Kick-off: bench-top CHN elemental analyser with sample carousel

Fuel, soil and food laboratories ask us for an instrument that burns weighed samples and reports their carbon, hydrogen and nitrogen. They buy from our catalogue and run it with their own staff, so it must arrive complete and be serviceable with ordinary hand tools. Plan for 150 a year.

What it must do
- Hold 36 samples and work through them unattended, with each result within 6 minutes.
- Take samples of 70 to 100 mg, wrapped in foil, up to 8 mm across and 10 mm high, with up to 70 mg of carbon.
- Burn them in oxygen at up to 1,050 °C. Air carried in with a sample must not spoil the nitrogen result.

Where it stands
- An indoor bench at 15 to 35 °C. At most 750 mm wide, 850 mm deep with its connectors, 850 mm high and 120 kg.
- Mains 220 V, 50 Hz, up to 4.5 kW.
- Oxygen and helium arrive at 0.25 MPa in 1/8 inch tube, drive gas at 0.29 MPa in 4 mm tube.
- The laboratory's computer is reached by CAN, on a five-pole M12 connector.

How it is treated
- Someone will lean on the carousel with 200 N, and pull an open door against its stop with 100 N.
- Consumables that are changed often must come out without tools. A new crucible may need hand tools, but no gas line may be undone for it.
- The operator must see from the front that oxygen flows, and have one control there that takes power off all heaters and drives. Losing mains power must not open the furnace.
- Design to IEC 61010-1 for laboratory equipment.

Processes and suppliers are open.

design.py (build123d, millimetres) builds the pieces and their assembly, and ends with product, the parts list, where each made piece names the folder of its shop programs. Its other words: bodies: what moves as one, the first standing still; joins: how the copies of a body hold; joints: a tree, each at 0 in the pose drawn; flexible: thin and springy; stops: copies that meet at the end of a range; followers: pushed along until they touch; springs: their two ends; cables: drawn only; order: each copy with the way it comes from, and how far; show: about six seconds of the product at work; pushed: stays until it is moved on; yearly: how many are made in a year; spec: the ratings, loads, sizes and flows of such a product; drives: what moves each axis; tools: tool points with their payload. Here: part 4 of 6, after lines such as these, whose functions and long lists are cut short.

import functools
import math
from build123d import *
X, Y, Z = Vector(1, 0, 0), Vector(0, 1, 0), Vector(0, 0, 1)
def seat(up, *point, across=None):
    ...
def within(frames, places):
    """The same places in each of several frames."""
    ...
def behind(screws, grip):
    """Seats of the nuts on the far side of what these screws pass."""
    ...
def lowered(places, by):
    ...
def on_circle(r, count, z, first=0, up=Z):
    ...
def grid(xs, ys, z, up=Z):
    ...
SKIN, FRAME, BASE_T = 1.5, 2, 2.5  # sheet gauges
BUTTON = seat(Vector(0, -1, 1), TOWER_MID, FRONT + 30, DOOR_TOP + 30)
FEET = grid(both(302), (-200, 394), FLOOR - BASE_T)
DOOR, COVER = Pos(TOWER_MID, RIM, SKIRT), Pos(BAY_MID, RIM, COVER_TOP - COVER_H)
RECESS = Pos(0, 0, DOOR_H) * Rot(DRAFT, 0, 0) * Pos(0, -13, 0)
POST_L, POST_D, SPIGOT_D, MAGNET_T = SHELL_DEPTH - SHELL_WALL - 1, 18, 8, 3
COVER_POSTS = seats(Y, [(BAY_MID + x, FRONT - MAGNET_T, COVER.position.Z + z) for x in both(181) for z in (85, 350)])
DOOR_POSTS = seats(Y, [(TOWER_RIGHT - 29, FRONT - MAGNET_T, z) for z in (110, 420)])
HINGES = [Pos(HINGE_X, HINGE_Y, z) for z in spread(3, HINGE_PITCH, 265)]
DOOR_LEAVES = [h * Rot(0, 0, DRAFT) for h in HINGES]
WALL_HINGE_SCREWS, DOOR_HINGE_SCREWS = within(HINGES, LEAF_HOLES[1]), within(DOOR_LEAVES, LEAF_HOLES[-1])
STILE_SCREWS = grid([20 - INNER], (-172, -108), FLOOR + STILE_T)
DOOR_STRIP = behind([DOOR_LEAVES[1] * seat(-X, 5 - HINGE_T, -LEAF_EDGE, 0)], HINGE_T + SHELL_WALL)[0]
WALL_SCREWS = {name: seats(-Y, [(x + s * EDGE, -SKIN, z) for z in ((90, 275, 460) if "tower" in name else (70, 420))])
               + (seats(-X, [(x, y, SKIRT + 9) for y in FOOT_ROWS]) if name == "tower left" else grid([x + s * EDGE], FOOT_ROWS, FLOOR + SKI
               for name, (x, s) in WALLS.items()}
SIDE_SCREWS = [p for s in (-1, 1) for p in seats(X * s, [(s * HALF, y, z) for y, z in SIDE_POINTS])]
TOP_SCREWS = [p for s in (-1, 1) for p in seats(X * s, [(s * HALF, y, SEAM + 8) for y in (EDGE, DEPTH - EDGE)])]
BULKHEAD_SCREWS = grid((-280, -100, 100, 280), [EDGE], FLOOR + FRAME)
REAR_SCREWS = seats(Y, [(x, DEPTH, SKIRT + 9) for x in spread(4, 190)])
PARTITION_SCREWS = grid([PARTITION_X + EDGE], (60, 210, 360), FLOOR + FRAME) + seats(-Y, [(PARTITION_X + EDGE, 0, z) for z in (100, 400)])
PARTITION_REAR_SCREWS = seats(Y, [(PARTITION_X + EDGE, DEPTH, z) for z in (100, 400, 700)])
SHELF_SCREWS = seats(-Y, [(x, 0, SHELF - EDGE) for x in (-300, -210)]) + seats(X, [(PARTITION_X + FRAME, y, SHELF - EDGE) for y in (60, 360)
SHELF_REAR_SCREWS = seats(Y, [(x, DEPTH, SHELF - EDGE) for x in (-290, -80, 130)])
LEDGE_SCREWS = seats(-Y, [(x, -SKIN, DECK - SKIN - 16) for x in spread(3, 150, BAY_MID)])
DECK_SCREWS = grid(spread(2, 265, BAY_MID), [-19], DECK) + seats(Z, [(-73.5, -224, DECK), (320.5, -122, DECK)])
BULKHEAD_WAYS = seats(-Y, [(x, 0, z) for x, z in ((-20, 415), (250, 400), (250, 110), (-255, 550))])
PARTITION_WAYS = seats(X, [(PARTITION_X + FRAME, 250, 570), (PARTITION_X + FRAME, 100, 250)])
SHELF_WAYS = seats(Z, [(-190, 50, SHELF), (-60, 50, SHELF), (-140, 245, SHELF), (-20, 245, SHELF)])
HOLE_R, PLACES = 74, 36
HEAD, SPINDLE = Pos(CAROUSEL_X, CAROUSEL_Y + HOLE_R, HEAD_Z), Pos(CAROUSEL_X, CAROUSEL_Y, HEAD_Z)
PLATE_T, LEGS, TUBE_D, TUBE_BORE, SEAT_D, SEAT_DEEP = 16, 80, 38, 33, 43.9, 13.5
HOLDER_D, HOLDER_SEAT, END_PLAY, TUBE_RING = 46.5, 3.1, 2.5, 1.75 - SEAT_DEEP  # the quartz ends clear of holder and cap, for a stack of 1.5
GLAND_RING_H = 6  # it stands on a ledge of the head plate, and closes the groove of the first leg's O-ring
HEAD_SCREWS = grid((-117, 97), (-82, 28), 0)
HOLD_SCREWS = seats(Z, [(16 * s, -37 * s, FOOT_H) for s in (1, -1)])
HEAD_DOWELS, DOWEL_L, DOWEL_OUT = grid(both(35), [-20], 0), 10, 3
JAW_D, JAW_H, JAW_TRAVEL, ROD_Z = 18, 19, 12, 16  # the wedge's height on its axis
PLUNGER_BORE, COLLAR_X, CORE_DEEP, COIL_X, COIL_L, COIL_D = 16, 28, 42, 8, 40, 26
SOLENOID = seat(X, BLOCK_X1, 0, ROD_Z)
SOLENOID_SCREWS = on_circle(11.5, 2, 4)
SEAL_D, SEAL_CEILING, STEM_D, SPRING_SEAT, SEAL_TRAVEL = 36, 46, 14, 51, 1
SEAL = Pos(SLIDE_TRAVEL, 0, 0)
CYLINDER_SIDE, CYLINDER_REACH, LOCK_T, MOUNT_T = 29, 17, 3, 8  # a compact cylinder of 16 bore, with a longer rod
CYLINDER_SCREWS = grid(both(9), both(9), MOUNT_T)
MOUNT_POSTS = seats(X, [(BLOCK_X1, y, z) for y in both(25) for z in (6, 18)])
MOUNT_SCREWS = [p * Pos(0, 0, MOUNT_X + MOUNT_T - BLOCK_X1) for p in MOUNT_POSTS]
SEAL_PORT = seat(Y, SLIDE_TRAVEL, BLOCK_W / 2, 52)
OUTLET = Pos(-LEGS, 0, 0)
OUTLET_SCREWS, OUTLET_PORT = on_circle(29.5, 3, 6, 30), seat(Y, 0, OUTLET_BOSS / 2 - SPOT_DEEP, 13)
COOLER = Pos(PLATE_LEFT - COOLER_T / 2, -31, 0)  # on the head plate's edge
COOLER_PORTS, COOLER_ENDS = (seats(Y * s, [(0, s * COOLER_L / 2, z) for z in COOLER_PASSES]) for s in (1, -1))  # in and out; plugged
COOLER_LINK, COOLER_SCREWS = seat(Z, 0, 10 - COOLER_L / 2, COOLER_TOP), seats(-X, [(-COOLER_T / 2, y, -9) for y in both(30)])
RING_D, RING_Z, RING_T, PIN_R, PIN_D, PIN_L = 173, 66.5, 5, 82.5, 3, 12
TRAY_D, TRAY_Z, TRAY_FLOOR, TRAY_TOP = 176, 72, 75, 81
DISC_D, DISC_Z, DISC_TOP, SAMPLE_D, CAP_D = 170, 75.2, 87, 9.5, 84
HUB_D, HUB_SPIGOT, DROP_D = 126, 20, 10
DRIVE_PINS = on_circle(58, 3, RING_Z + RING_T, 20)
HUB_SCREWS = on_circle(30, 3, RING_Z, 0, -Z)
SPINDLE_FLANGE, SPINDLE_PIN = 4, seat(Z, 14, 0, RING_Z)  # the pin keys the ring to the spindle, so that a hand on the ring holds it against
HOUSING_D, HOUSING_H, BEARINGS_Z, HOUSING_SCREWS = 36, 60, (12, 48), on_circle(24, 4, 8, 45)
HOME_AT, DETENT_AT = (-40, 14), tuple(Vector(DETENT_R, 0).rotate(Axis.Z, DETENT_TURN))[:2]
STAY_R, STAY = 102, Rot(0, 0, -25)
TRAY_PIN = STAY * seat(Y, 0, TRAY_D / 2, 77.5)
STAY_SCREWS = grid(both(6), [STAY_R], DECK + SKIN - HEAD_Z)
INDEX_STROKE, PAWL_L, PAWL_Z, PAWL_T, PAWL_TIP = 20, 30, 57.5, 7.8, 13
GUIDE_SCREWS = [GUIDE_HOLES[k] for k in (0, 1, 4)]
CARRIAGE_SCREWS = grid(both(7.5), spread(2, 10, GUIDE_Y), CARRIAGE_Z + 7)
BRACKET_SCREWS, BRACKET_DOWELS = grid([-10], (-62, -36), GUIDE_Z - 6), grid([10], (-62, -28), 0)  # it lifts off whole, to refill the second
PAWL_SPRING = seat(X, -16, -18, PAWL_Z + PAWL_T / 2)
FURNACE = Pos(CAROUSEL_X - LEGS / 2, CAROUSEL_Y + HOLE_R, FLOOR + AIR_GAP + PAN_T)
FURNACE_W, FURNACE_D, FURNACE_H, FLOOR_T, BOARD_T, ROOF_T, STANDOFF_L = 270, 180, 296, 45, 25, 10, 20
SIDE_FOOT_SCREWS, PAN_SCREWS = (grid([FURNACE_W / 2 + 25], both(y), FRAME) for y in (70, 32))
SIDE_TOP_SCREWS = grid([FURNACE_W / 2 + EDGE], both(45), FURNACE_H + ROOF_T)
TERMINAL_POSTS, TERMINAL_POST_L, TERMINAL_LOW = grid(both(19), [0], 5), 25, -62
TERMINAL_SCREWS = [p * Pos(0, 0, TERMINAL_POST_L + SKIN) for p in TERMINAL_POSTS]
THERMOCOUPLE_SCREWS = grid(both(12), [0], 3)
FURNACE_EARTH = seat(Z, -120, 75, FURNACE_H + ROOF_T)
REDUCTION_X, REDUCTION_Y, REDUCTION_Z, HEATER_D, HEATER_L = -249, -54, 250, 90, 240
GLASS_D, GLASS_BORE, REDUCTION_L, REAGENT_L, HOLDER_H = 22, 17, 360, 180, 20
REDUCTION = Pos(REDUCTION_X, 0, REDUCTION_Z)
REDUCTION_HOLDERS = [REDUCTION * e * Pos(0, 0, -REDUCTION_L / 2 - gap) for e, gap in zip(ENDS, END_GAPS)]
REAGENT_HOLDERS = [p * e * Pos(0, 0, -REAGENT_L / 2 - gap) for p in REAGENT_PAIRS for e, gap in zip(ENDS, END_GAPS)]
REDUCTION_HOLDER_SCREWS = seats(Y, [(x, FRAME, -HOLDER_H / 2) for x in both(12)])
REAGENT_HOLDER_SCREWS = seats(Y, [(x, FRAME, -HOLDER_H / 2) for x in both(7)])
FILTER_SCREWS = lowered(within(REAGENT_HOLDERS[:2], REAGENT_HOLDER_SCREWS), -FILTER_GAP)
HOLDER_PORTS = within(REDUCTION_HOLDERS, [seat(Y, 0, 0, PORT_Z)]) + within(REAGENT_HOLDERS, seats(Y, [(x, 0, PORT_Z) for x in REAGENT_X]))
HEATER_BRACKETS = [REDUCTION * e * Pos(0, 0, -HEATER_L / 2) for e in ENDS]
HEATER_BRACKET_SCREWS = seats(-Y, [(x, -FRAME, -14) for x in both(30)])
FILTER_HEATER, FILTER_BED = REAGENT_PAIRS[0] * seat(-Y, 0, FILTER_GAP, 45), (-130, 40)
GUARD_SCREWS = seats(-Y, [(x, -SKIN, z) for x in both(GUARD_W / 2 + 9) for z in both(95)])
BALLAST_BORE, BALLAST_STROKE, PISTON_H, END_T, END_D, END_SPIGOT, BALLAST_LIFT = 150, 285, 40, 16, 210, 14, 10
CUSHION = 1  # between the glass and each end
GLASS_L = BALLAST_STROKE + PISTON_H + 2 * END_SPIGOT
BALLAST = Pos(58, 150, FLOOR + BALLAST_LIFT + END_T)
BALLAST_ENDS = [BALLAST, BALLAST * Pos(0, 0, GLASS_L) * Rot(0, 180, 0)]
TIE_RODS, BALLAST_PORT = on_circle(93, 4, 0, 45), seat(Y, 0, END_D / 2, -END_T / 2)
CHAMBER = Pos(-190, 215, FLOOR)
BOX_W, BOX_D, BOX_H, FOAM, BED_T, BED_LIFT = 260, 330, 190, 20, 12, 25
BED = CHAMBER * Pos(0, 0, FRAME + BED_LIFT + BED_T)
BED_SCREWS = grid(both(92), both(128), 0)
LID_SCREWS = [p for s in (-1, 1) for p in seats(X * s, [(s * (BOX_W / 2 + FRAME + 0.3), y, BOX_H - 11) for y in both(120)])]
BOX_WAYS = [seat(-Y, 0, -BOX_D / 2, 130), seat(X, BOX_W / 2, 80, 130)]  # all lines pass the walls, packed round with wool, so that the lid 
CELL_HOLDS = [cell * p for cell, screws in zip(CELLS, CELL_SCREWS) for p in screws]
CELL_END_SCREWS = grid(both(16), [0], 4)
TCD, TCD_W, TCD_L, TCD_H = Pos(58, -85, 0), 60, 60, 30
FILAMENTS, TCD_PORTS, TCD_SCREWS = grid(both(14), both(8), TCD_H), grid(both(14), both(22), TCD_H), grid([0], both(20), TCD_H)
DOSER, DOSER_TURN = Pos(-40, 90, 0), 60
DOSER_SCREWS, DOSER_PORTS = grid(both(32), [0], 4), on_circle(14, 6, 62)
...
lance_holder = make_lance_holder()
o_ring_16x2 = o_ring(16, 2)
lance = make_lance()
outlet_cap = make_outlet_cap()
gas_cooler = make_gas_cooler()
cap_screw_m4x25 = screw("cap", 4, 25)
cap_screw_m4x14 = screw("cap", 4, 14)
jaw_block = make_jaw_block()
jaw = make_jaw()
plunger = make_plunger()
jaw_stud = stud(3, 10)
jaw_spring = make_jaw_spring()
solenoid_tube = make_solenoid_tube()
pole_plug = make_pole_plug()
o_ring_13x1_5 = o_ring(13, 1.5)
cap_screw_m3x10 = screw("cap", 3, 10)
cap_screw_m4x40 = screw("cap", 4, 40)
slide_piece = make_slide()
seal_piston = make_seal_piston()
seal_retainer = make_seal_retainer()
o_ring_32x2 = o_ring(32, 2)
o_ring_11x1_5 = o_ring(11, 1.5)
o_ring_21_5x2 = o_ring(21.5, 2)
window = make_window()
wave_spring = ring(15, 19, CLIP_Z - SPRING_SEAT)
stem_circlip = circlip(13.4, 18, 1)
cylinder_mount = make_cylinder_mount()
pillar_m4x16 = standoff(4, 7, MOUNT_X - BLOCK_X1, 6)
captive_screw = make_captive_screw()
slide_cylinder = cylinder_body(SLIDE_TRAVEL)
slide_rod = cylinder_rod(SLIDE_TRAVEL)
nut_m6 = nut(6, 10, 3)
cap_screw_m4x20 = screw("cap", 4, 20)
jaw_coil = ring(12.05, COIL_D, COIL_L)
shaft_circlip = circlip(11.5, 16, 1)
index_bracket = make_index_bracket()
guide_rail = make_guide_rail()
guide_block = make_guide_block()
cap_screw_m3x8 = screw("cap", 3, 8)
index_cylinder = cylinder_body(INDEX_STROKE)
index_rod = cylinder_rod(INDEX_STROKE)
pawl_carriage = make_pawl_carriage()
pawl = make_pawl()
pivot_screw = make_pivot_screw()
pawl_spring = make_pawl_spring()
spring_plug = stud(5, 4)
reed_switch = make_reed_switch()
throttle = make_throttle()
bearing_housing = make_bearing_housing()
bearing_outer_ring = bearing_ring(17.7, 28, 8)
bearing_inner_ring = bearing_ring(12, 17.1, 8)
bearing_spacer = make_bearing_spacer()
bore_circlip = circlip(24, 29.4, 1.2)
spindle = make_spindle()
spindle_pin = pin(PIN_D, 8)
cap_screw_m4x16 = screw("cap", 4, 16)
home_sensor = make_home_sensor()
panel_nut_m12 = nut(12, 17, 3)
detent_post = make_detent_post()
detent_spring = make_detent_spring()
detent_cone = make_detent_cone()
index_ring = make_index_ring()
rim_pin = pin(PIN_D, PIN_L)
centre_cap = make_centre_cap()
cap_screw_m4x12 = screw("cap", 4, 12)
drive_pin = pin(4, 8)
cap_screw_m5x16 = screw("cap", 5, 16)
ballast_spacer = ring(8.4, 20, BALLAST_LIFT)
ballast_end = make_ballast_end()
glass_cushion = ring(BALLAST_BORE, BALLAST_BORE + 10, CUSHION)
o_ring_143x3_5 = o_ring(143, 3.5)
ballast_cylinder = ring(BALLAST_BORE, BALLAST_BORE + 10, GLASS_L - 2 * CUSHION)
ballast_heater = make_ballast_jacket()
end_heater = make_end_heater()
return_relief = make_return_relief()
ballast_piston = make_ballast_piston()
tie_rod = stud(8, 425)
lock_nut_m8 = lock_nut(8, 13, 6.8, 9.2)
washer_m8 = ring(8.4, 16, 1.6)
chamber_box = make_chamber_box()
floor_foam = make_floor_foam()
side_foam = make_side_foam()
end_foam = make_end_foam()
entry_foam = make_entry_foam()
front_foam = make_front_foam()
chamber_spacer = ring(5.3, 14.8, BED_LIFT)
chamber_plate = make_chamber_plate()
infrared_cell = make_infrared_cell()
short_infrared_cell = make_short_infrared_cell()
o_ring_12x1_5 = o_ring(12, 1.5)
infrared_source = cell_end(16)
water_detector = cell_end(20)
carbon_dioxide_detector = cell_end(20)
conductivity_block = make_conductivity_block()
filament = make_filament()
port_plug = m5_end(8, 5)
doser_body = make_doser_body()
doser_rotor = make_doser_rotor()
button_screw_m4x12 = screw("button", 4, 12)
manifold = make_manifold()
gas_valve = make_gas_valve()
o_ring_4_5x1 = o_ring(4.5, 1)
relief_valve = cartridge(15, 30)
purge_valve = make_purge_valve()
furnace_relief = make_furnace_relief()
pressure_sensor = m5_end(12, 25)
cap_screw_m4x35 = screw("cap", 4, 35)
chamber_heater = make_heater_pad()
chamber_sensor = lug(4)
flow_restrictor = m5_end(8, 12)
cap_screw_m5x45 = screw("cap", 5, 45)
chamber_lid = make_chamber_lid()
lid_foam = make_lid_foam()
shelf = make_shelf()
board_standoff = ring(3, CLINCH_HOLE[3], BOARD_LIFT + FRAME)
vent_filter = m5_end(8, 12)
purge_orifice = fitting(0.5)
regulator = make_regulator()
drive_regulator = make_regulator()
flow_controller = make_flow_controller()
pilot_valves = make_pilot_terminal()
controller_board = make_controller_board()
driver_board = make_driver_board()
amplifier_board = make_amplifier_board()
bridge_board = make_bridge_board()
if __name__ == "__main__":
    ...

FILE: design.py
    pan_screw_m3x6 = screw("pan", 3, 6)
    meter_bracket = make_meter_bracket()
    flow_meter = make_flow_meter()
    float_piece = make_float()
    panel_nut_m10 = nut(10, 14, 3)
    rear_panel = make_rear_panel()
    clinch_nut_m3 = clinch_nut(3, 6.3, 1.5)
    gas_union = panel_socket(16, 22)
    drive_gas_union = panel_socket(16, 22, AIR[0])
    vent_union = panel_socket(16, 22, VENT[0])
    data_socket = panel_socket(14, 16)
    mains_inlet = make_mains_inlet()
    breaker = make_breaker()
    hinge_stile = make_hinge_stile()
    button_screw_m4x10 = screw("button", 4, 10)
    tower_wall_right = make_tower_wall_right()
    tower_wall_left = make_tower_wall_left()
    hood = make_hood()
    button_body = make_button_body()
    button_light = make_button_light()
    button_cap = make_button_cap()
    panel_nut_m28 = nut(28, 32, 3)
    bay_wall_left = make_bay_wall_left()
    bay_wall_right = make_bay_wall_right()
    deck_ledge = make_deck_ledge()
    deck = make_deck()
    tray_stay = make_tray_stay()
    pan_screw_m3x8 = screw("pan", 3, 8)
    lock_nut_m3 = lock_nut(3, 5.5, 2.4, 4)
    thrust_washer = ring(HUB_D + 0.4, 136, TRAY_Z - RING_Z - RING_T)
    drop_tray = make_drop_tray()
    tray_pin = pin(PIN_D, 6)
    sample_disc = make_sample_disc()
    side_panel = make_side_panel()
    top_cover = make_top_cover()
    furnace_cover = make_furnace_cover()
    cover_post = make_cover_post()
    cover_magnet = ring(SPIGOT_D + 0.1, POST_D, MAGNET_T)
    door = make_door()
    finger_cup = make_finger_cup()
    door_magnet = ring(SPIGOT_D + 0.1, POST_D, MAGNET_T)
    hinge_door_leaf = hinge_leaf(-1)
    hinge_fixed_leaf = hinge_leaf(1)
    door_strip = make_door_strip()
    countersunk_screw_m4x12 = screw("countersunk", 4, 12)
    assembly = Compound(children=[
        Location() * base,  # Base-1
        *[at * clinch_nut_m4 for at in NUTS["Base-1"]],  # Clinch nut M4
        *[at * clinch_nut_m5 for at in BED_NUTS],  # Clinch nut M5
        EARTHS["Base-1"] * Pos(0, 0, -BASE_T) * earth_stud,  # Earth stud-1
        EARTHS["Base-1"] * bonding_lug,  # Bonding lug-1
        out(EARTHS["Base-1"], 1) * lock_nut_m4,  # Lock nut M4-1
        *[at * foot for at in FEET],  # Foot
        *[at * nut_m10 for at in lowered(FEET, -BASE_T)],  # Nut M10
        Location() * bulkhead,  # Bulkhead-1
        *[at * clinch_nut_m4 for at in NUTS["Bulkhead-1"]],  # Clinch nut M4
        EARTHS["Bulkhead-1"] * Pos(0, 0, -FRAME) * earth_stud,  # Earth stud-2
        EARTHS["Bulkhead-1"] * bonding_lug,  # Bonding lug-2
        out(EARTHS["Bulkhead-1"], 1) * lock_nut_m4,  # Lock nut M4-2
        *[at * button_screw_m4x8 for at in BULKHEAD_SCREWS],  # Button screw M4x8
        Location() * partition,  # Partition-1
        *[at * clinch_nut_m4 for at in NUTS["Partition-1"]],  # Clinch nut M4
        inward(EARTH_STUD, FRAME) * clinch_nut_m5,  # Clinch nut M5-5
        *[at * button_screw_m4x8 for at in PARTITION_SCREWS],  # Button screw M4x8
        *[at * grommet for at in BULKHEAD_WAYS + PARTITION_WAYS],  # Grommet
        FANS[0] * fan_frame,  # Fan frame-1
        FANS[0] * fan_rotor,  # Fan rotor-1
        out(FANS[0], FAN_T) * finger_guard,  # Finger guard-1
        *[at * button_screw_m4x35 for at in behind(within([FANS[0]], FAN_SCREWS), FAN_T + FRAME)],  # Button screw M4x35
        *[at * lock_nut_m4 for at in within([out(FANS[0], 1.5)], FAN_SCREWS)],  # Lock nut M4
        DIN_RAILS[0] * mounting_rail,  # Mounting rail-1
        RELAYS[0] * heater_relay,  # Heater relay-1
        RELAYS[1] * heater_relay,  # Heater relay-2
        RELAYS[2] * heater_relay,  # Heater relay-3
        RELAYS[3] * heater_relay,  # Heater relay-4
        RELAYS[4] * heater_relay,  # Heater relay-5
        FUSES * heater_fuses,  # Heater fuses-1
        CONTACTOR * contactor,  # Contactor-1
        TERMINALS * terminal_block,  # Terminal block-1
        DIN_RAILS[1] * mounting_rail,  # Mounting rail-2
        SUPPLY * power_supply,  # Power supply-1
        QUIET_SUPPLY * analogue_supply,  # Analogue supply-1
        LIMITER * temperature_limiter,  # Temperature limiter-1
        EARTH_BAR * earth_terminals,  # Earth terminals-1
        *[at * button_screw_m4x8 for at in within(DIN_RAILS, DIN_SCREWS)],  # Button screw M4x8
        EARTH_STUD * earth_lug,  # Earth lug-1
        EARTH_STUD * Pos(0, 0, 1) * pan_screw_m5x8,  # Pan screw M5x8-1
        HEATER_BRACKETS[0] * heater_bracket,  # Heater bracket-1
        *[at * button_screw_m4x8 for at in within(HEATER_BRACKETS[:1], HEATER_BRACKET_SCREWS)],  # Button screw M4x8
        REDUCTION * Pos(0, REDUCTION_Y, 0) * reduction_heater,  # Reduction heater-1
        HEATER_BRACKETS[1] * heater_bracket,  # Heater bracket-2
        *[at * button_screw_m4x8 for at in within(HEATER_BRACKETS[1:], HEATER_BRACKET_SCREWS)],  # Button screw M4x8
        REDUCTION_HOLDERS[0] * reduction_holder,  # Reduction holder-1
        *[at * lower_nipple for at in NIPPLES[0]],  # Lower nipple
        *[at * o_ring_11_5x3 for at in lowered(NIPPLES[0], -NIPPLE_RINGS[0])],  # O-ring 11.5x3
        *[at * button_screw_m4x8 for at in within([REDUCTION_HOLDERS[0]], REDUCTION_HOLDER_SCREWS)],  # Button screw M4x8
        REDUCTION * Pos(0, REDUCTION_Y, -REDUCTION_L / 2) * reduction_tube,  # Reduction tube-1
        REDUCTION * Pos(0, REDUCTION_Y, 0) * heater_plug,  # Heater plug-1
        FILTER_HEATER * filter_heater,  # Filter heater-1
        REDUCTION_HOLDERS[1] * reduction_holder,  # Reduction holder-2
        *[at * upper_nipple for at in NIPPLES[1]],  # Upper nipple
        *[at * o_ring_11_5x3 for at in lowered(NIPPLES[1], -NIPPLE_RINGS[1])],  # O-ring 11.5x3
        *[at * button_screw_m4x8 for at in within([REDUCTION_HOLDERS[1]], REDUCTION_HOLDER_SCREWS)],  # Button screw M4x8
        REAGENT_HOLDERS[0] * reagent_holder,  # Reagent holder-1
        *[at * lower_nipple for at in NIPPLES[2]],  # Lower nipple
        *[at * o_ring_11_5x3 for at in lowered(NIPPLES[2], -NIPPLE_RINGS[0])],  # O-ring 11.5x3
        REAGENT_TUBES[0] * dust_filter_tube,  # Dust filter tube-1
        REAGENT_TUBES[0] * Pos(0, 0, 14) * dust_filter_packing,  # Dust filter packing-1
        REAGENT_TUBES[1] * dust_filter_tube,  # Dust filter tube-2
        REAGENT_TUBES[1] * Pos(0, 0, 14) * dust_filter_packing,  # Dust filter packing-2
        REAGENT_HOLDERS[1] * reagent_holder,  # Reagent holder-2
        *[at * upper_nipple for at in NIPPLES[3]],  # Upper nipple
        *[at * o_ring_11_5x3 for at in lowered(NIPPLES[3], -NIPPLE_RINGS[1])],  # O-ring 11.5x3
        *[at * holder_heater for at in REAGENT_HOLDERS[:2]],  # Holder heater
        *[at * holder_spacer for at in behind(FILTER_SCREWS, FRAME)],  # Holder spacer
        *[at * button_screw_m4x12 for at in FILTER_SCREWS],  # Button screw M4x12
        REAGENT_HOLDERS[2] * reagent_holder,  # Reagent holder-3
        *[at * lower_nipple for at in NIPPLES[4]],  # Lower nipple
        *[at * o_ring_11_5x3 for at in lowered(NIPPLES[4], -NIPPLE_RINGS[0])],  # O-ring 11.5x3
        *[at * button_screw_m4x8 for at in within([REAGENT_HOLDERS[2]], REAGENT_HOLDER_SCREWS)],  # Button screw M4x8
        REAGENT_TUBES[2] * absorber_tube,  # Absorber tube-1
        REAGENT_TUBES[2] * Pos(0, 0, 14) * absorber_packing,  # Absorber packing-1
        REAGENT_TUBES[3] * absorber_tube,  # Absorber tube-2
        REAGENT_TUBES[3] * Pos(0, 0, 14) * absorber_packing,  # Absorber packing-2
        REAGENT_HOLDERS[3] * reagent_holder,  # Reagent holder-4
        *[at * upper_nipple for at in NIPPLES[5]],  # Upper nipple
        *[at * o_ring_11_5x3 for at in lowered(NIPPLES[5], -NIPPLE_RINGS[1])],  # O-ring 11.5x3
        *[at * button_screw_m4x8 for at in within([REAGENT_HOLDERS[3]], REAGENT_HOLDER_SCREWS)],  # Button screw M4x8
        *[at * tube_fitting for at in HOLDER_PORTS],  # Tube fitting
        REDUCTION * heater_guard,  # Heater guard-1
        *[at * button_screw_m4x8 for at in within([REDUCTION], GUARD_SCREWS)],  # Button screw M4x8
        FURNACE * furnace_pan,  # Furnace pan-1
        FURNACE * floor_board,  # Floor board-1
        FURNACE * tube_seat,  # Tube seat-1
        FURNACE_HALVES[0] * furnace_insulation,  # Furnace insulation-1
        FURNACE_HALVES[0] * furnace_heater,  # Furnace heater-1
        FURNACE_HALVES[1] * furnace_insulation,  # Furnace insulation-2
        FURNACE_HALVES[1] * furnace_heater,  # Furnace heater-2
        FURNACE * combustion_tube,  # Combustion tube-1
        FURNACE * roof_board,  # Roof board-1
        FURNACE * zone_divider,  # Zone divider-1
        FURNACE_HALVES[0] * furnace_side,  # Furnace side-1
        *[at * clinch_nut_m4 for at in NUTS["Furnace side-1"]],  # Clinch nut M4
        FURNACE_HALVES[1] * furnace_side,  # Furnace side-2
        *[at * clinch_nut_m4 for at in NUTS["Furnace side-2"]],  # Clinch nut M4
        *[at * furnace_panel for at in FURNACE_FACES],  # Furnace panel
        *[at * button_screw_m4x8 for at in within(FURNACE_FACES[1:], PANEL_SEATS)],  # Button screw M4x8
        *[at * pillar_m4x10 for at in within(FURNACE_FACES[:1], PANEL_SEATS)],  # Pillar M4x10
        SHIELD * furnace_panel,  # Furnace panel-3
        *[at * button_screw_m4x8 for at in within([SHIELD], PANEL_SEATS)],  # Button screw M4x8
        FURNACE * furnace_top,  # Furnace top-1
        *[at * button_screw_m4x16 for at in within(FURNACE_HALVES, SIDE_TOP_SCREWS)],  # Button screw M4x16
        FURNACE * FURNACE_EARTH * bonding_lug,  # Bonding lug-3
        out(FURNACE * FURNACE_EARTH, 1) * button_screw_m4x8,  # Button screw M4x8-38
        *[at * thermocouple for at in THERMOCOUPLES],  # Thermocouple
        *[at * button_screw_m4x8 for at in within(THERMOCOUPLES, THERMOCOUPLE_SCREWS)],  # Button screw M4x8
        *[at * button_screw_m4x8 for at in within(FURNACE_HALVES, PAN_SCREWS)],  # Button screw M4x8
        *[at * heater_terminal for at in HEATER_TERMINALS],  # Heater terminal
        *[at * pillar_m4x25 for at in within(HEATER_TERMINALS, TERMINAL_POSTS)],  # Pillar M4x25
        *[at * terminal_cover for at in HEATER_TERMINALS],  # Terminal cover
        *[at * cable_gland for at in GLANDS],  # Cable gland
        *[at * gland_nut for at in behind(GLANDS, SKIN)],  # Gland nut

        *[at * button_screw_m4x8 for at in within(HEATER_TERMINALS, TERMINAL_SCREWS)],  # Button screw M4x8
        *[at * pillar_m4x10 for at in FURNACE_LEGS],  # Pillar M4x10
        *[at * button_screw_m4x16 for at in within(FURNACE_HALVES, SIDE_FOOT_SCREWS)],  # Button screw M4x16
        *[at * crucible_support for at in LEG_FEET],  # Crucible support
        LEG_FEET[0] * Pos(0, 0, 18) * crucible,  # Crucible-1
        LEG_FEET[1] * Pos(0, 0, 18) * hot_reagent,  # Hot reagent-1
        *[at * pillar_m6x20 for at in lowered(within([HEAD], HEAD_SCREWS), PLATE_T + STANDOFF_L)],  # Pillar M6x20
        HEAD * head_plate,  # Head plate-1
        *[at * cap_screw_m6x20 for at in lowered(within([HEAD], HEAD_SCREWS), 6.5)],  # Cap screw M6x20
        *[at * dowel for at in lowered(within([HEAD], HEAD_DOWELS) + within([INDEX], BRACKET_DOWELS), DOWEL_L - DOWEL_OUT)],  # Dowel
        *[at * o_ring_38x3_5 for at in within([HEAD], grid((0, -LEGS), [0], TUBE_RING))],  # O-ring 38x3.5
        HEAD * Pos(0, 0, -HOLDER_SEAT - GLAND_RING_H) * gland_ring,  # Gland ring-1
        HEAD * Pos(0, 0, -0.9) * o_ring_50x2_5,  # O-ring 50x2.5-1
        HEAD * lance_holder,  # Lance holder-1
        HEAD * Pos(0, 0, LANCE_RINGS[0]) * o_ring_16x2,  # O-ring 16x2-1
        HEAD * Pos(0, 0, LANCE_RINGS[1]) * o_ring_16x2,  # O-ring 16x2-2
        HEAD * lance,  # Lance-1
        HEAD * OUTLET * outlet_cap,  # Outlet cap-1
        *[at * washer_m4 for at in within([HEAD * OUTLET], OUTLET_SCREWS)],  # Washer M4
        *[at * cap_screw_m4x16 for at in lowered(within([HEAD * OUTLET], OUTLET_SCREWS), -1.6)],  # Cap screw M4x16
        HEAD * jaw_block,  # Jaw block-1
        HEAD * Pos(0, 0, 0.3) * jaw,  # Jaw-1
        JAW_ROD * plunger,  # Plunger-1
        JAW_ROD * Pos(0, 0, 5.5) * jaw_stud,  # Jaw stud-1
        HEAD * seat(X, COLLAR_X, 0, ROD_Z) * jaw_spring,  # Jaw spring-1
        HEAD * SOLENOID * solenoid_tube,  # Solenoid tube-1
        HEAD * SOLENOID * pole_plug,  # Pole plug-1
        HEAD * SOLENOID * Pos(0, 0, -3) * o_ring_13x1_5,  # O-ring 13x1.5-1
        *[at * cap_screw_m3x10 for at in within([HEAD * SOLENOID], SOLENOID_SCREWS)],  # Cap screw M3x10
        *[at * captive_screw for at in within([HEAD], HOLD_SCREWS)],  # Captive screw
        HEAD * slide_piece,  # Slide-1
        HEAD * SEAL * seal_piston,  # Seal piston-1
        HEAD * SEAL * Pos(0, 0, SEAL_Z + 5) * o_ring_32x2,  # O-ring 32x2-1
        HEAD * SEAL * Pos(0, 0, SEAL_CEILING + 3) * o_ring_11x1_5,  # O-ring 11x1.5-1
        HEAD * SEAL * Pos(0, 0, SEAL_Z + FACE_DEEP - 1) * o_ring_21_5x2,  # O-ring 21.5x2-1
        HEAD * SEAL * Pos(0, 0, SEAL_Z) * seal_retainer,  # Seal retainer-1
        HEAD * SEAL * Pos(0, 0, SEAL_Z) * window,  # Window-1
        HEAD * SEAL * Pos(0, 0, SPRING_SEAT) * wave_spring,  # Wave spring-1
        HEAD * SEAL * Pos(0, 0, CLIP_Z + 0.1) * stem_circlip,  # Stem circlip-1
        HEAD * SEAL_PORT * air_fitting,  # Air fitting-1
        HEAD * cylinder_mount,  # Cylinder mount-1
        SLIDE_AIR * slide_cylinder,  # Slide cylinder-1
        SLIDE_AIR * slide_rod,  # Slide rod-1
        *[at * cap_screw_m4x14 for at in within([SLIDE_AIR], CYLINDER_SCREWS)],  # Cap screw M4x14
        SLIDE_AIR * Pos(0, 0, CYLINDER_REACH) * nut_m6,  # Nut M6-1
        *[at * pillar_m4x16 for at in within([HEAD], MOUNT_POSTS)],  # Pillar M4x16
        *[at * cap_screw_m4x16 for at in within([HEAD], MOUNT_SCREWS)],  # Cap screw M4x16
        HEAD * SOLENOID * Pos(0, 0, COIL_X) * jaw_coil,  # Jaw coil-1
        HEAD * SOLENOID * Pos(0, 0, COIL_X + COIL_L) * shaft_circlip,  # Shaft circlip-1
        *[at * tube_fitting for at in HEAD_FITTINGS[:2] + HEAD_FITTINGS[3:] + [COOLER_OUT]],  # Tube fitting
        *[at * hot_fitting for at in (HEAD_FITTINGS[2], COOLER_IN)],  # Hot fitting
        HEAD * COOLER * gas_cooler,  # Gas cooler-1
        *[at * port_plug for at in within([HEAD * COOLER], COOLER_ENDS + [COOLER_LINK])],  # Port plug
        *[at * cap_screw_m4x25 for at in within([HEAD * COOLER], COOLER_SCREWS)],  # Cap screw M4x25
        INDEX * index_bracket,  # Index bracket-1
        *[at * cap_screw_m4x40 for at in within([INDEX], BRACKET_SCREWS)],  # Cap screw M4x40
        INDEX * guide_rail,  # Guide rail-1
        INDEX * guide_block,  # Guide block-1
        *[at * cap_screw_m3x8 for at in within([INDEX], GUIDE_SCREWS)],  # Cap screw M3x8
        INDEX_AIR * index_cylinder,  # Index cylinder-1
        INDEX_AIR * index_rod,  # Index rod-1
        *[at * cap_screw_m4x14 for at in within([INDEX_AIR], CYLINDER_SCREWS)],  # Cap screw M4x14
        INDEX_AIR * Pos(0, 0, CYLINDER_REACH) * nut_m6,  # Nut M6-2
        INDEX * pawl_carriage,  # Pawl carriage-1
        *[at * cap_screw_m3x10 for at in within([INDEX], CARRIAGE_SCREWS)],  # Cap screw M3x10
        INDEX * pawl,  # Pawl-1
        INDEX * Pos(0, 0, PAWL_Z) * pivot_screw,  # Pivot screw-1
        INDEX * PAWL_SPRING * pawl_spring,  # Pawl spring-1
        INDEX * PAWL_SPRING * Pos(0, 0, -4) * FLIP * spring_plug,  # Spring plug-1
        *[at * reed_switch for at in REEDS],  # Reed switch
        *[at * throttle for at in THROTTLES],  # Throttle
        SPINDLE * bearing_housing,  # Bearing housing-1
        SPINDLE * Pos(0, 0, BEARINGS_Z[0]) * bearing_outer_ring,  # Bearing outer ring-1
        SPINDLE * Pos(0, 0, BEARINGS_Z[0]) * bearing_inner_ring,  # Bearing inner ring-1
        SPINDLE * bearing_spacer,  # Bearing spacer-1
        SPINDLE * Pos(0, 0, BEARINGS_Z[1]) * bearing_outer_ring,  # Bearing outer ring-2
        SPINDLE * Pos(0, 0, BEARINGS_Z[1]) * bearing_inner_ring,  # Bearing inner ring-2
        SPINDLE * Pos(0, 0, BEARINGS_Z[1] + 8) * bore_circlip,  # Bore circlip-1
        SPINDLE * spindle,  # Spindle-1
        SPINDLE * SPINDLE_PIN * Pos(0, 0, -SPINDLE_FLANGE) * spindle_pin,  # Spindle pin-1
        SPINDLE * Pos(0, 0, BEARINGS_Z[0]) * FLIP * shaft_circlip,  # Shaft circlip-2
        *[at * cap_screw_m4x16 for at in within([SPINDLE], HOUSING_SCREWS)],  # Cap screw M4x16
        SPINDLE * Pos(*HOME_AT) * home_sensor,  # Home sensor-1
        SPINDLE * Pos(*HOME_AT) * panel_nut_m12,  # Panel nut M12-1
        DETENT * detent_post,  # Detent post-1
        DETENT * Pos(0, 0, DETENT_FLOOR) * cap_screw_m4x20,  # Cap screw M4x20-1
        DETENT * Pos(0, 0, DETENT_FLOOR) * detent_spring,  # Detent spring-1
        DETENT * detent_cone,  # Detent cone-1
        SPINDLE * index_ring,  # Index ring-1
        *[at * rim_pin for at in within([SPINDLE], on_circle(PIN_R, PLACES, RING_Z + RING_T - PIN_L))],  # Rim pin
        SPINDLE * centre_cap,  # Centre cap-1
        *[at * cap_screw_m4x12 for at in within([SPINDLE], HUB_SCREWS)],  # Cap screw M4x12
        *[at * drive_pin for at in within([SPINDLE], DRIVE_PINS)],  # Drive pin
        SPINDLE * Pos(0, 0, DISC_TOP - 5.5) * cap_screw_m5x16,  # Cap screw M5x16-1
        *[at * ballast_spacer for at in lowered(within([BALLAST], TIE_RODS), END_T + BALLAST_LIFT)],  # Ballast spacer
        BALLAST_ENDS[0] * ballast_end,  # Ballast end-1
        BALLAST_ENDS[0] * glass_cushion,  # Glass cushion-1
        BALLAST_ENDS[0] * Pos(0, 0, 7) * o_ring_143x3_5,  # O-ring 143x3.5-1
        BALLAST * Pos(0, 0, CUSHION) * ballast_cylinder,  # Ballast cylinder-1
        BALLAST * ballast_heater,  # Ballast heater-1
        *[at * end_heater for at in BALLAST_ENDS],  # End heater
        BALLAST * Pos(0, 0, END_SPIGOT) * ballast_piston,  # Ballast piston-1
        BALLAST * Pos(0, 0, END_SPIGOT + PISTON_RINGS[0]) * o_ring_143x3_5,  # O-ring 143x3.5-2
        BALLAST * Pos(0, 0, END_SPIGOT + PISTON_RINGS[1]) * o_ring_143x3_5,  # O-ring 143x3.5-3
        BALLAST_ENDS[1] * ballast_end,  # Ballast end-2
        BALLAST_ENDS[1] * glass_cushion,  # Glass cushion-2
        BALLAST_ENDS[1] * Pos(0, 0, 7) * o_ring_143x3_5,  # O-ring 143x3.5-4
        BALLAST_FITTINGS[0] * tube_fitting,  # Tube fitting-15
        BALLAST_FITTINGS[1] * return_relief,  # Return relief-1
        *[at * bonding_lug for at in BALLAST_BONDS],  # Bonding lug
        *[at * button_screw_m4x8 for at in lowered(BALLAST_BONDS, -1)],  # Button screw M4x8
        *[at * tie_rod for at in lowered(within([BALLAST], TIE_RODS), -GLASS_L - END_T - 14)],  # Tie rod
        *[at * lock_nut_m8 for at in behind(within([BALLAST], TIE_RODS), END_T + BALLAST_LIFT + BASE_T)],  # Lock nut M8
        *[at * washer_m8 for at in lowered(within([BALLAST], TIE_RODS), -GLASS_L - END_T)],  # Washer M8
        *[at * lock_nut_m8 for at in lowered(within([BALLAST], TIE_RODS), -GLASS_L - END_T - 1.6)],  # Lock nut M8
        CHAMBER * chamber_box,  # Chamber box-1
        CHAMBER * Pos(0, 0, FRAME) * floor_foam,  # Floor foam-1
        FOAM_SIDES[0] * side_foam,  # Side foam-1
        FOAM_SIDES[1] * entry_foam,  # Entry foam-1
        FOAM_ENDS[0] * front_foam,  # Front foam-1
        FOAM_ENDS[1] * end_foam,  # End foam-1
        *[at * clinch_nut_m4 for at in NUTS["Chamber box-1"]],  # Clinch nut M4
        *[at * chamber_spacer for at in lowered(within([BED], BED_SCREWS), BED_T + BED_LIFT)],  # Chamber spacer
        BED * chamber_plate,  # Chamber plate-1
        BED_CELLS[0] * infrared_cell,  # Infrared cell-1
        *[at * o_ring_12x1_5 for at in lowered([SOURCES[0], DETECTORS[0]], 1)],  # O-ring 12x1.5
        SOURCES[0] * infrared_source,  # Infrared source-1
        DETECTORS[0] * water_detector,  # Water detector-1
        *[at * cap_screw_m3x10 for at in within([SOURCES[0], DETECTORS[0]], CELL_END_SCREWS)],  # Cap screw M3x10
        BED_CELLS[1] * short_infrared_cell,  # Short infrared cell-1
        *[at * o_ring_12x1_5 for at in lowered([SOURCES[1], DETECTORS[1]], 1)],  # O-ring 12x1.5
        SOURCES[1] * infrared_source,  # Infrared source-2
        DETECTORS[1] * carbon_dioxide_detector,  # Carbon dioxide detector-1
        *[at * cap_screw_m3x10 for at in within([SOURCES[1], DETECTORS[1]], CELL_END_SCREWS)],  # Cap screw M3x10
        *[at * cap_screw_m4x40 for at in within([BED], CELL_HOLDS)],  # Cap screw M4x40
        BED * TCD * conductivity_block,  # Conductivity block-1
        *[at * filament for at in within([BED * TCD], FILAMENTS)],  # Filament
        *[at * port_plug for at in within([BED * TCD], TCD_PLUGS)],  # Port plug
        *[at * cap_screw_m4x40 for at in within([BED * TCD], TCD_SCREWS)],  # Cap screw M4x40
        BED * DOSER * doser_body,  # Doser body-1
        BED * DOSER * doser_rotor,  # Doser rotor-1
        *[at * button_screw_m4x12 for at in within([BED * DOSER], DOSER_SCREWS)],  # Button screw M4x12
        *[at * manifold for at in MANIFOLDS[2:]],  # Manifold
        *[at * gas_valve for at in VALVES[4:]],  # Gas valve
        *[at * o_ring_4_5x1 for at in lowered(VALVES[4:], NOSE_RING)],  # O-ring 4.5x1
        *[at * pressure_sensor for at in PRESSURE_SENSORS[2:]],  # Pressure sensor
        *[at * cap_screw_m4x35 for at in within(MANIFOLDS[2:], MANIFOLD_SCREWS)],  # Cap screw M4x35
        BED * chamber_heater,  # Chamber heater-1
        BED * PROBE * chamber_sensor,  # Chamber sensor-1
        BED * BED_EARTH * bonding_lug,  # Bonding lug-6
        *[at * button_screw_m4x8 for at in [out(BED * p, 1) for p in (PROBE, BED_EARTH)]],  # Button screw M4x8
        *[at * tube_fitting for at in CELL_FITTINGS + TCD_INLETS + DOSER_FITTINGS[:2] + DOSER_FITTINGS[3:5] + SAMPLE_GAS],  # Tube fitting
        *[at * loop_fitting for at in (DOSER_FITTINGS[2], DOSER_FITTINGS[5])],  # Loop fitting
        *[at * air_fitting for at in DOSER_FITTINGS[6:]],  # Air fitting
        *[at * flow_restrictor for at in RESTRICTORS],  # Flow restrictor
        *[at * cap_screw_m5x45 for at in within([BED], BED_SCREWS)],  # Cap screw M5x45
        CHAMBER * chamber_lid,  # Chamber lid-1
        *[at * grommet for at in within([CHAMBER], BOX_WAYS)],  # Grommet
        CHAMBER * Pos(0, 0, BOX_H - FOAM) * lid_foam,  # Lid foam-1
        *[at * button_screw_m4x8 for at in within([CHAMBER], LID_SCREWS)],  # Button screw M4x8
        Location() * shelf,  # Shelf-1
        *[at * clinch_nut_m4 for at in NUTS["Shelf-1"]],  # Clinch nut M4
        *[at * board_standoff for at in lowered(BOARD_POSTS, BOARD_LIFT + FRAME)],  # Board standoff
        *[at * grommet for at in SHELF_WAYS],  # Grommet
        *[at * manifold for at in MANIFOLDS[:2]],  # Manifold
        *[at * gas_valve for at in VALVES[:4]],  # Gas valve
        *[at * relief_valve for at in RELIEFS],  # Relief valve
        *[at * o_ring_4_5x1 for at in lowered(VALVES[:4] + RELIEFS, NOSE_RING)],  # O-ring 4.5x1
        *[at * pressure_sensor for at in PRESSURE_SENSORS[:2]],  # Pressure sensor
        *[at * cap_screw_m4x35 for at in within(MANIFOLDS[:2], MANIFOLD_SCREWS)],  # Cap screw M4x35
        *[at * tube_fitting for at in OXYGEN[:3:2] + HELIUM[:3]],  # Tube fitting
        OXYGEN[3] * tube_fitting,  # Tube fitting-35
        HELIUM[3] * vent_filter,  # Vent filter-1
        OXYGEN[1] * purge_orifice,  # Purge orifice-1
        *[at * regulator for at in REGULATORS[:2]],  # Regulator
        *[at * drive_regulator for at in REGULATORS[2:]],  # Drive regulator
        FURNACE_RELIEF * furnace_relief,  # Furnace relief-1
        PURGE_VALVE * purge_valve,  # Purge valve-1
        FLOW_CONTROLLER * flow_controller,  # Flow controller-1
        *[at * button_screw_m4x8 for at in UNIT_SCREWS],  # Button screw M4x8
        PILOTS * pilot_valves,  # Pilot valves-1
        *[at * button_screw_m4x12 for at in within([PILOTS], PILOT_SCREWS)],  # Button screw M4x12
        CONTROLLER * controller_board,  # Controller board-1
        DRIVER * driver_board,  # Driver board-1
        *[at * amplifier_board for at in AMPLIFIERS],  # Amplifier board
        BRIDGE * bridge_board,  # Bridge board-1
        *[at * pan_screw_m3x6 for at in lowered(BOARD_POSTS, -PCB_T)],  # Pan screw M3x6
        *[at * button_screw_m4x8 for at in SHELF_SCREWS],  # Button screw M4x8
        Location() * meter_bracket,  # Meter bracket-1
        METER * flow_meter,  # Flow meter-1
        METER * Pos(0, 0, -15) * float_piece,  # Float-1
        *[at * panel_nut_m10 for at in lowered(within([METER], METER_PORTS), -FRAME)],  # Panel nut M10
        *[at * button_screw_m4x8 for at in METER_BRACKET_SCREWS],  # Button screw M4x8
        Location() * rear_panel,  # Rear panel-1
        *[at * clinch_nut_m4 for at in NUTS["Rear panel-1"]],  # Clinch nut M4
        *[at * clinch_nut_m3 for at in INLET_NUTS],  # Clinch nut M3
        EARTHS["Rear panel-1"] * Pos(0, 0, -FRAME) * earth_stud,  # Earth stud-3
        EARTHS["Rear panel-1"] * bonding_lug,  # Bonding lug-7
        out(EARTHS["Rear panel-1"], 1) * lock_nut_m4,  # Lock nut M4-7
        FANS[1] * fan_frame,  # Fan frame-2
        FANS[1] * fan_rotor,  # Fan rotor-2
        out(FANS[1], FAN_T) * finger_guard,  # Finger guard-2
        *[at * button_screw_m4x35 for at in behind(within([FANS[1]], FAN_SCREWS), FAN_T + FRAME)],  # Button screw M4x35
        *[at * lock_nut_m4 for at in within([out(FANS[1], 1.5)], FAN_SCREWS)],  # Lock nut M4
        FANS[2] * fan_frame,  # Fan frame-3
        FANS[2] * fan_rotor,  # Fan rotor-3
        out(FANS[2], FAN_T) * finger_guard,  # Finger guard-3
        *[at * button_screw_m4x35 for at in behind(within([FANS[2]], FAN_SCREWS), FAN_T + FRAME)],  # Button screw M4x35
        *[at * lock_nut_m4 for at in within([out(FANS[2], 1.5)], FAN_SCREWS)],  # Lock nut M4
        *[at * gas_union for at in UNIONS[:2] + UNIONS[3:7]],  # Gas union
        UNIONS[2] * drive_gas_union,  # Drive gas union-1
        UNIONS[7] * vent_union,  # Vent union-1
        CAN_SOCKET * data_socket,  # Data socket-1
        *[at * panel_nut_m12 for at in [p * FLIP for p in lowered(UNIONS + [CAN_SOCKET], FRAME)]],  # Panel nut M12
        INLET * mains_inlet,  # Mains inlet-1
        *[at * cap_screw_m3x8 for at in within([INLET], INLET_SCREWS)],  # Cap screw M3x8
        BREAKER * breaker,  # Breaker-1
        *[at * pan_screw_m3x6 for at in within([BREAKER], BREAKER_SCREWS)],  # Pan screw M3x6
        *[at * button_screw_m4x8 for at in REAR_SCREWS + PARTITION_REAR_SCREWS + SHELF_REAR_SCREWS],  # Button screw M4x8
        Location() * hinge_stile,  # Hinge stile-1
        *[at * button_screw_m4x10 for at in STILE_SCREWS],  # Button screw M4x10
        Location() * tower_wall_right,  # Tower wall right-1
        EARTHS["Tower wall right-1"] * Pos(0, 0, -SKIN) * earth_stud,  # Earth stud-4
        EARTHS["Tower wall right-1"] * bonding_lug,  # Bonding lug-8
        out(EARTHS["Tower wall right-1"], 1) * lock_nut_m4,  # Lock nut M4-16
        Location() * tower_wall_left,  # Tower wall left-1
        Location() * hood,  # Hood-1
        BUTTON * button_body,  # Button body-1

        BUTTON * button_light,  # Button light-1
        BUTTON * button_cap,  # Button cap-1
        BUTTON * Pos(0, 0, -SKIN) * FLIP * panel_nut_m28,  # Panel nut M28-1
        *[at * button_screw_m4x8 for at in WALL_SCREWS["tower left"] + WALL_SCREWS["tower right"][:3]],  # Button screw M4x8
        *[at * button_screw_m4x8 for at in WALL_SCREWS["tower right"][3:]],  # Button screw M4x8
        Location() * bay_wall_left,  # Bay wall left-1
        DECK_SCREWS[2] * Pos(0, 0, -2 * SKIN) * FLIP * clinch_nut_m5,  # Clinch nut M5-6
        *[at * button_screw_m4x8 for at in WALL_SCREWS["bay left"][:2]],  # Button screw M4x8
        *[at * button_screw_m4x8 for at in WALL_SCREWS["bay left"][2:]],  # Button screw M4x8
        Location() * bay_wall_right,  # Bay wall right-1
        DECK_SCREWS[3] * Pos(0, 0, -2 * SKIN) * FLIP * clinch_nut_m5,  # Clinch nut M5-7
        *[at * button_screw_m4x8 for at in WALL_SCREWS["bay right"][:2]],  # Button screw M4x8
        *[at * button_screw_m4x8 for at in WALL_SCREWS["bay right"][2:]],  # Button screw M4x8
        Location() * deck_ledge,  # Deck ledge-1
        *[at * clinch_nut_m5 for at in [p * FLIP for p in lowered(DECK_SCREWS[:2], 2 * SKIN)]],  # Clinch nut M5
        *[at * button_screw_m4x8 for at in LEDGE_SCREWS],  # Button screw M4x8
        Location() * deck,  # Deck-1
        SPINDLE * STAY * tray_stay,  # Tray stay-1
        *[at * pan_screw_m3x8 for at in within([SPINDLE * STAY], STAY_SCREWS)],  # Pan screw M3x8
        *[at * lock_nut_m3 for at in behind(within([SPINDLE * STAY], STAY_SCREWS), 2 * SKIN)],  # Lock nut M3
        *[at * pan_screw_m5x8 for at in DECK_SCREWS],  # Pan screw M5x8
        SPINDLE * Pos(0, 0, RING_Z + RING_T) * thrust_washer,  # Thrust washer-1
        SPINDLE * drop_tray,  # Drop tray-1
        SPINDLE * TRAY_PIN * Pos(0, 0, -2.5) * tray_pin,  # Tray pin-1
        SPINDLE * sample_disc,  # Sample disc-1
        SIDES[0] * side_panel,  # Side panel-1
        EARTHS["Side panel-1"] * Pos(0, 0, -SKIN) * earth_stud,  # Earth stud-5
        EARTHS["Side panel-1"] * bonding_lug,  # Bonding lug-9
        out(EARTHS["Side panel-1"], 1) * lock_nut_m4,  # Lock nut M4-17
        SIDES[1] * side_panel,  # Side panel-2
        EARTHS["Side panel-2"] * Pos(0, 0, -SKIN) * earth_stud,  # Earth stud-6
        EARTHS["Side panel-2"] * bonding_lug,  # Bonding lug-10
        out(EARTHS["Side panel-2"], 1) * lock_nut_m4,  # Lock nut M4-18
        *[at * button_screw_m4x8 for at in SIDE_SCREWS],  # Button screw M4x8
        Location() * top_cover,  # Top cover-1
        EARTHS["Top cover-1"] * Pos(0, 0, -SKIN) * earth_stud,  # Earth stud-7
        EARTHS["Top cover-1"] * bonding_lug,  # Bonding lug-11
        out(EARTHS["Top cover-1"], 1) * lock_nut_m4,  # Lock nut M4-19
        *[at * button_screw_m4x8 for at in TOP_SCREWS],  # Button screw M4x8
        COVER * furnace_cover,  # Furnace cover-1
        *[at * cover_post for at in COVER_POSTS],  # Cover post
        *[at * cover_magnet for at in COVER_POSTS],  # Cover magnet
        DOOR * door,  # Door-1
        DOOR * RECESS * finger_cup,  # Finger cup-1
        *[at * cover_post for at in DOOR_POSTS],  # Cover post
        *[at * door_magnet for at in DOOR_POSTS],  # Door magnet
        DOOR_LEAVES[0] * hinge_door_leaf,  # Hinge door leaf-1
        HINGES[0] * hinge_fixed_leaf,  # Hinge fixed leaf-1
        DOOR_LEAVES[1] * hinge_door_leaf,  # Hinge door leaf-2
        HINGES[1] * hinge_fixed_leaf,  # Hinge fixed leaf-2
        DOOR_LEAVES[2] * hinge_door_leaf,  # Hinge door leaf-3
        HINGES[2] * hinge_fixed_leaf,  # Hinge fixed leaf-3
        DOOR_STRIP * door_strip,  # Door strip-1
        *[at * countersunk_screw_m4x12 for at in DOOR_HINGE_SCREWS],  # Countersunk screw M4x12
        *[at * countersunk_screw_m4x12 for at in WALL_HINGE_SCREWS],  # Countersunk screw M4x12
    ])

product = {
    "name": "CHN elemental analyser with sample carousel",
    "yearly": 150,
    "pieces": {
        "Base": {"folder": "base", "material": "steel DC01", "finish": PAINT},
        "Clinch nut M4": {"bought": "CLINCH M4"},
        "Clinch nut M5": {"bought": "CLINCH M5"},
        "Earth stud": {"bought": "STUD M4x10"},
        "Bonding lug": {"bought": "ring terminal M4 for 4 to 6 mm2, toothed", "material": "copper", "finish": "#b5c400 plastic", "grams": 2},
        "Lock nut M4": {"bought": "ISO10511 M4"},
        "Foot": {"bought": "rubber foot 40 x 30 with stud M10", "material": "rubber NR", "finish": "black rubber", "grams": 75, "threads": [thread(True, 10, 0, 14)]},
        "Nut M10": {"bought": "ISO4032 M10"},
        "Bulkhead": {"folder": "bulkhead", "material": "steel DC01", "finish": PAINT},
        "Button screw M4x8": {"bought": "ISO7380 M4x8", "finish": "stainless steel"},
        "Partition": {"folder": "partition", "material": "galvanised steel DX51D", "finish": "zinc steel"},
        "Grommet": {"bought": "oblong rubber grommet 90 x 36", "material": "rubber EPDM", "finish": "black rubber", "grams": 4},
        "Fan frame": {"bought": "axial fan with brushless motor, 120 x 120 x 25, 24 V 4 W, 135 m3/h", "material": "PBT-GF30", "finish": "black plastic", "grams": 101},
        "Fan rotor": {"bought": "axial fan with brushless motor, 120 x 120 x 25, 24 V 4 W, 135 m3/h", "material": "PBT-GF30", "finish": "dark grey plastic", "grams": 70},
        "Finger guard": {"bought": "wire finger guard for a 120 mm fan", "material": "mild steel", "finish": "chrome", "grams": 40},
        "Button screw M4x35": {"bought": "ISO7380 M4x35", "finish": "stainless steel"},
        "Mounting rail": {"bought": "top hat rail EN 60715 35 x 7.5, 372 long", "material": "mild steel", "finish": "zinc steel", "grams": 127},
        "Heater relay": {"bought": "solid state relay on a heat sink, 230 V 25 A, control 24 V, with rail clip", "material": "PA6 V0", "finish": "black plastic", "grams": 330},
        "Heater fuses": {"bought": "five fuse terminals 250 V with a bridged feed and neutral links, fuses 10 A, 4 A, 2.5 A, 1.6 A and 10 A, with rail clip", "material": "PA6 V0", "finish": "dark grey plastic", "grams": 150},
        "Contactor": {"bought": "contactor 2 pole 32 A, coil 24 V 3 W, with rail clip", "material": "PA6 V0", "finish": "light grey plastic", "grams": 380},
        "Terminal block": {"bought": "rail terminal block 32 A, live and neutral, with a fuse 4 A for two outlets, with rail clip", "material": "PA6 V0", "finish": "#3a6ea5 plastic", "grams": 140},
        "Power supply": {"bought": "rail power supply 230 V to 24 V 150 W, with rail clip", "material": "PA6 V0", "finish": "aluminium", "grams": 620},
        "Analogue supply": {"bought": "linear rail power supply 230 V to 12 V 15 W, with rail clip", "material": "PA6 V0", "finish": "dark grey plastic", "grams": 450},
        "Temperature limiter": {"bought": "safety temperature limiter, two type K inputs, 1080 C cut-out, 24 V, with rail clip", "material": "PA6 V0", "finish": "light grey plastic", "grams": 220},
        "Earth terminals": {"bought": "six earth terminals 4 mm2 that bond to the rail, with rail clip", "material": "PA6 V0", "finish": "#b5c400 plastic", "grams": 130},
        "Earth lug": {"bought": "ring terminal M5 for 4 mm2", "material": "copper", "finish": "#b5c400 plastic", "grams": 2},
        "Pan screw M5x8": {"bought": "ISO7045 M5x8", "finish": "stainless steel"},
        "Heater bracket": {"folder": "heater_bracket", "material": "galvanised steel DX51D", "finish": "zinc steel"},
        "Reduction heater": {"bought": "slotted ceramic fibre tube heater 230 V 700 W with type K thermocouple and cut-out", "material": "ceramic fibre", "finish": "#e9e4d6 paint", "grams": 800},
        "Heater plug": {"bought": "formed ceramic fibre plug for a slot 26 x 240", "material": "ceramic fibre", "finish": "#e9e4d6 paint", "grams": 90},
        "Filter heater": {"bought": "self-regulating silicone heating pad on foam, 68 x 170, with beds for two 22 mm tubes, 24 V 10 W, 60 C", "material": "silicone", "finish": "#c8552b rubber", "grams": 110},
        "Holder heater": {"bought": "self-regulating silicone heating pad on foam, 60 x 28, 24 V 8 W, 60 C", "material": "silicone", "finish": "#c8552b rubber", "grams": 8},
        "Holder spacer": {"bought": "insulating spacer 12 x 4.3 x 4", "material": "phenolic laminate", "finish": "#8a5a2b plastic", "grams": 0.6},
        "Reduction holder": {"folder": "reduction_holder", "material": "aluminium 6061-T6", "finish": "aluminium"},
        "Lower nipple": {"folder": "lower_nipple", "material": "aluminium 6061-T6", "finish": "aluminium"},
        "O-ring 11.5x3": {"bought": "ORING 11.5x3", "material": "rubber FKM", "finish": "#6b3a30 rubber"},
        "Reduction tube": {"bought": "quartz tube 22 x 2.5 x 360, packed with copper", "material": "glass", "finish": "clear", "grams": 335},  # fused quartz; its copper filling is in the mass and is not drawn
        "Upper nipple": {"folder": "upper_nipple", "material": "aluminium 6061-T6", "finish": "aluminium"},
        "Reagent holder": {"folder": "reagent_holder", "material": "aluminium 6061-T6", "finish": "aluminium"},
        "Dust filter tube": {"bought": "glass tube 22 x 2.5 x 180", "material": "glass", "finish": "clear", "grams": 62},
        "Dust filter packing": {"bought": "packing of steel wool and fine filter media", "material": "felt", "finish": "#8a8f94 plastic", "grams": 30},
        "Absorber tube": {"bought": "glass tube 22 x 2.5 x 180", "material": "glass", "finish": "clear", "grams": 62},
        "Absorber packing": {"bought": "packing of alkali sorbent or desiccant between wool plugs", "material": "felt", "finish": "#e8e0c8 plastic", "grams": 30},
        "Tube fitting": {"bought": "compression fitting M5 with sealing ring, for 1/8 inch tube", "material": "stainless steel 316", "finish": "stainless steel", "grams": 4, "threads": [thread(True, 5, 0, -4)]},
        "Hot fitting": {"bought": "all-metal compression fitting M5 with a copper sealing ring, for 1/8 inch tube, to 450 C", "material": "stainless steel 316", "finish": "stainless steel", "grams": 4, "threads": [thread(True, 5, 0, -4)]},
        "Loop fitting": {"bought": "compression fitting M5 with sealing ring, for 4 mm tube", "material": "stainless steel 316", "finish": "stainless steel", "grams": 4, "threads": [thread(True, 5, 0, -4)]},
        "Air fitting": {"bought": "push-in fitting M5 with sealing ring, for 4 mm tube", "material": "brass", "finish": "nickel", "grams": 4, "threads": [thread(True, 5, 0, -4)]},
        "Heater guard": {"folder": "heater_guard", "material": "galvanised steel DX51D", "finish": "zinc steel"},
        "Furnace pan": {"folder": "furnace_pan", "material": "aluminium 6061-T6", "finish": "aluminium"},
        "Floor board": {"bought": "ceramic fibre board 270 x 180 x 45, 1260 C, with a window", "grams": 590, "material": "ceramic fibre", "finish": "#e9e4d6 paint"},
        "Tube seat": {"bought": "insulating firebrick ASTM C155 group 28, 0.89 g/cm3, crushing strength 2.1 MPa, ground to 96 x 50 x 63 with a saddle", "grams": 245, "material": "ceramic", "finish": "#e3d3b4 paint"},
        "Furnace insulation": {"bought": "ceramic fibre half shell heater 230 V 1500 W, 1100 C", "grams": 2100, "material": "ceramic fibre", "finish": "#e9e4d6 paint"},  # one bought unit with its coil
        "Furnace heater": {"bought": "ceramic fibre half shell heater 230 V 1500 W, 1100 C", "material": "FeCrAl resistance wire", "finish": "blackened steel", "grams": 250},
        "Combustion tube": {"bought": "quartz U-tube 38 x 2.5, bore within 0.5, legs 80 apart within 1", "material": "glass", "finish": "clear", "grams": 365},  # fused quartz, like the lance and the window
        "Roof board": {"bought": "ceramic fibre board 270 x 180 x 25, 1260 C, with an oblong hole", "grams": 300, "material": "ceramic fibre", "finish": "#e9e4d6 paint"},
        "Zone divider": {"bought": "formed ceramic fibre roof plug with a dividing wall, 1260 C", "grams": 130, "material": "ceramic fibre", "finish": "#e9e4d6 paint"},
        "Heater terminal": {"bought": "steatite terminal block, 2 pole, 250 V 25 A, with a bushing", "material": "ceramic", "finish": "white", "grams": 45},
        "Pillar M4x25": {"bought": "hexagon standoff M4 x 25, male and female", "material": "stainless steel 304", "finish": "stainless steel", "grams": 8, "threads": [thread(True, 4, 0, -10), thread(False, 4, 25, 15.4)]},
        "Terminal cover": {"folder": "terminal_cover", "material": "galvanised steel DX51D", "finish": "zinc steel"},
        "Cable gland": {"bought": "cable gland M16 x 1.5 with strain relief, silicone insert, for 5 to 9 mm", "material": "brass", "finish": "nickel", "grams": 22, "threads": [thread(True, 16, 0, -7, pitch=1.5)]},
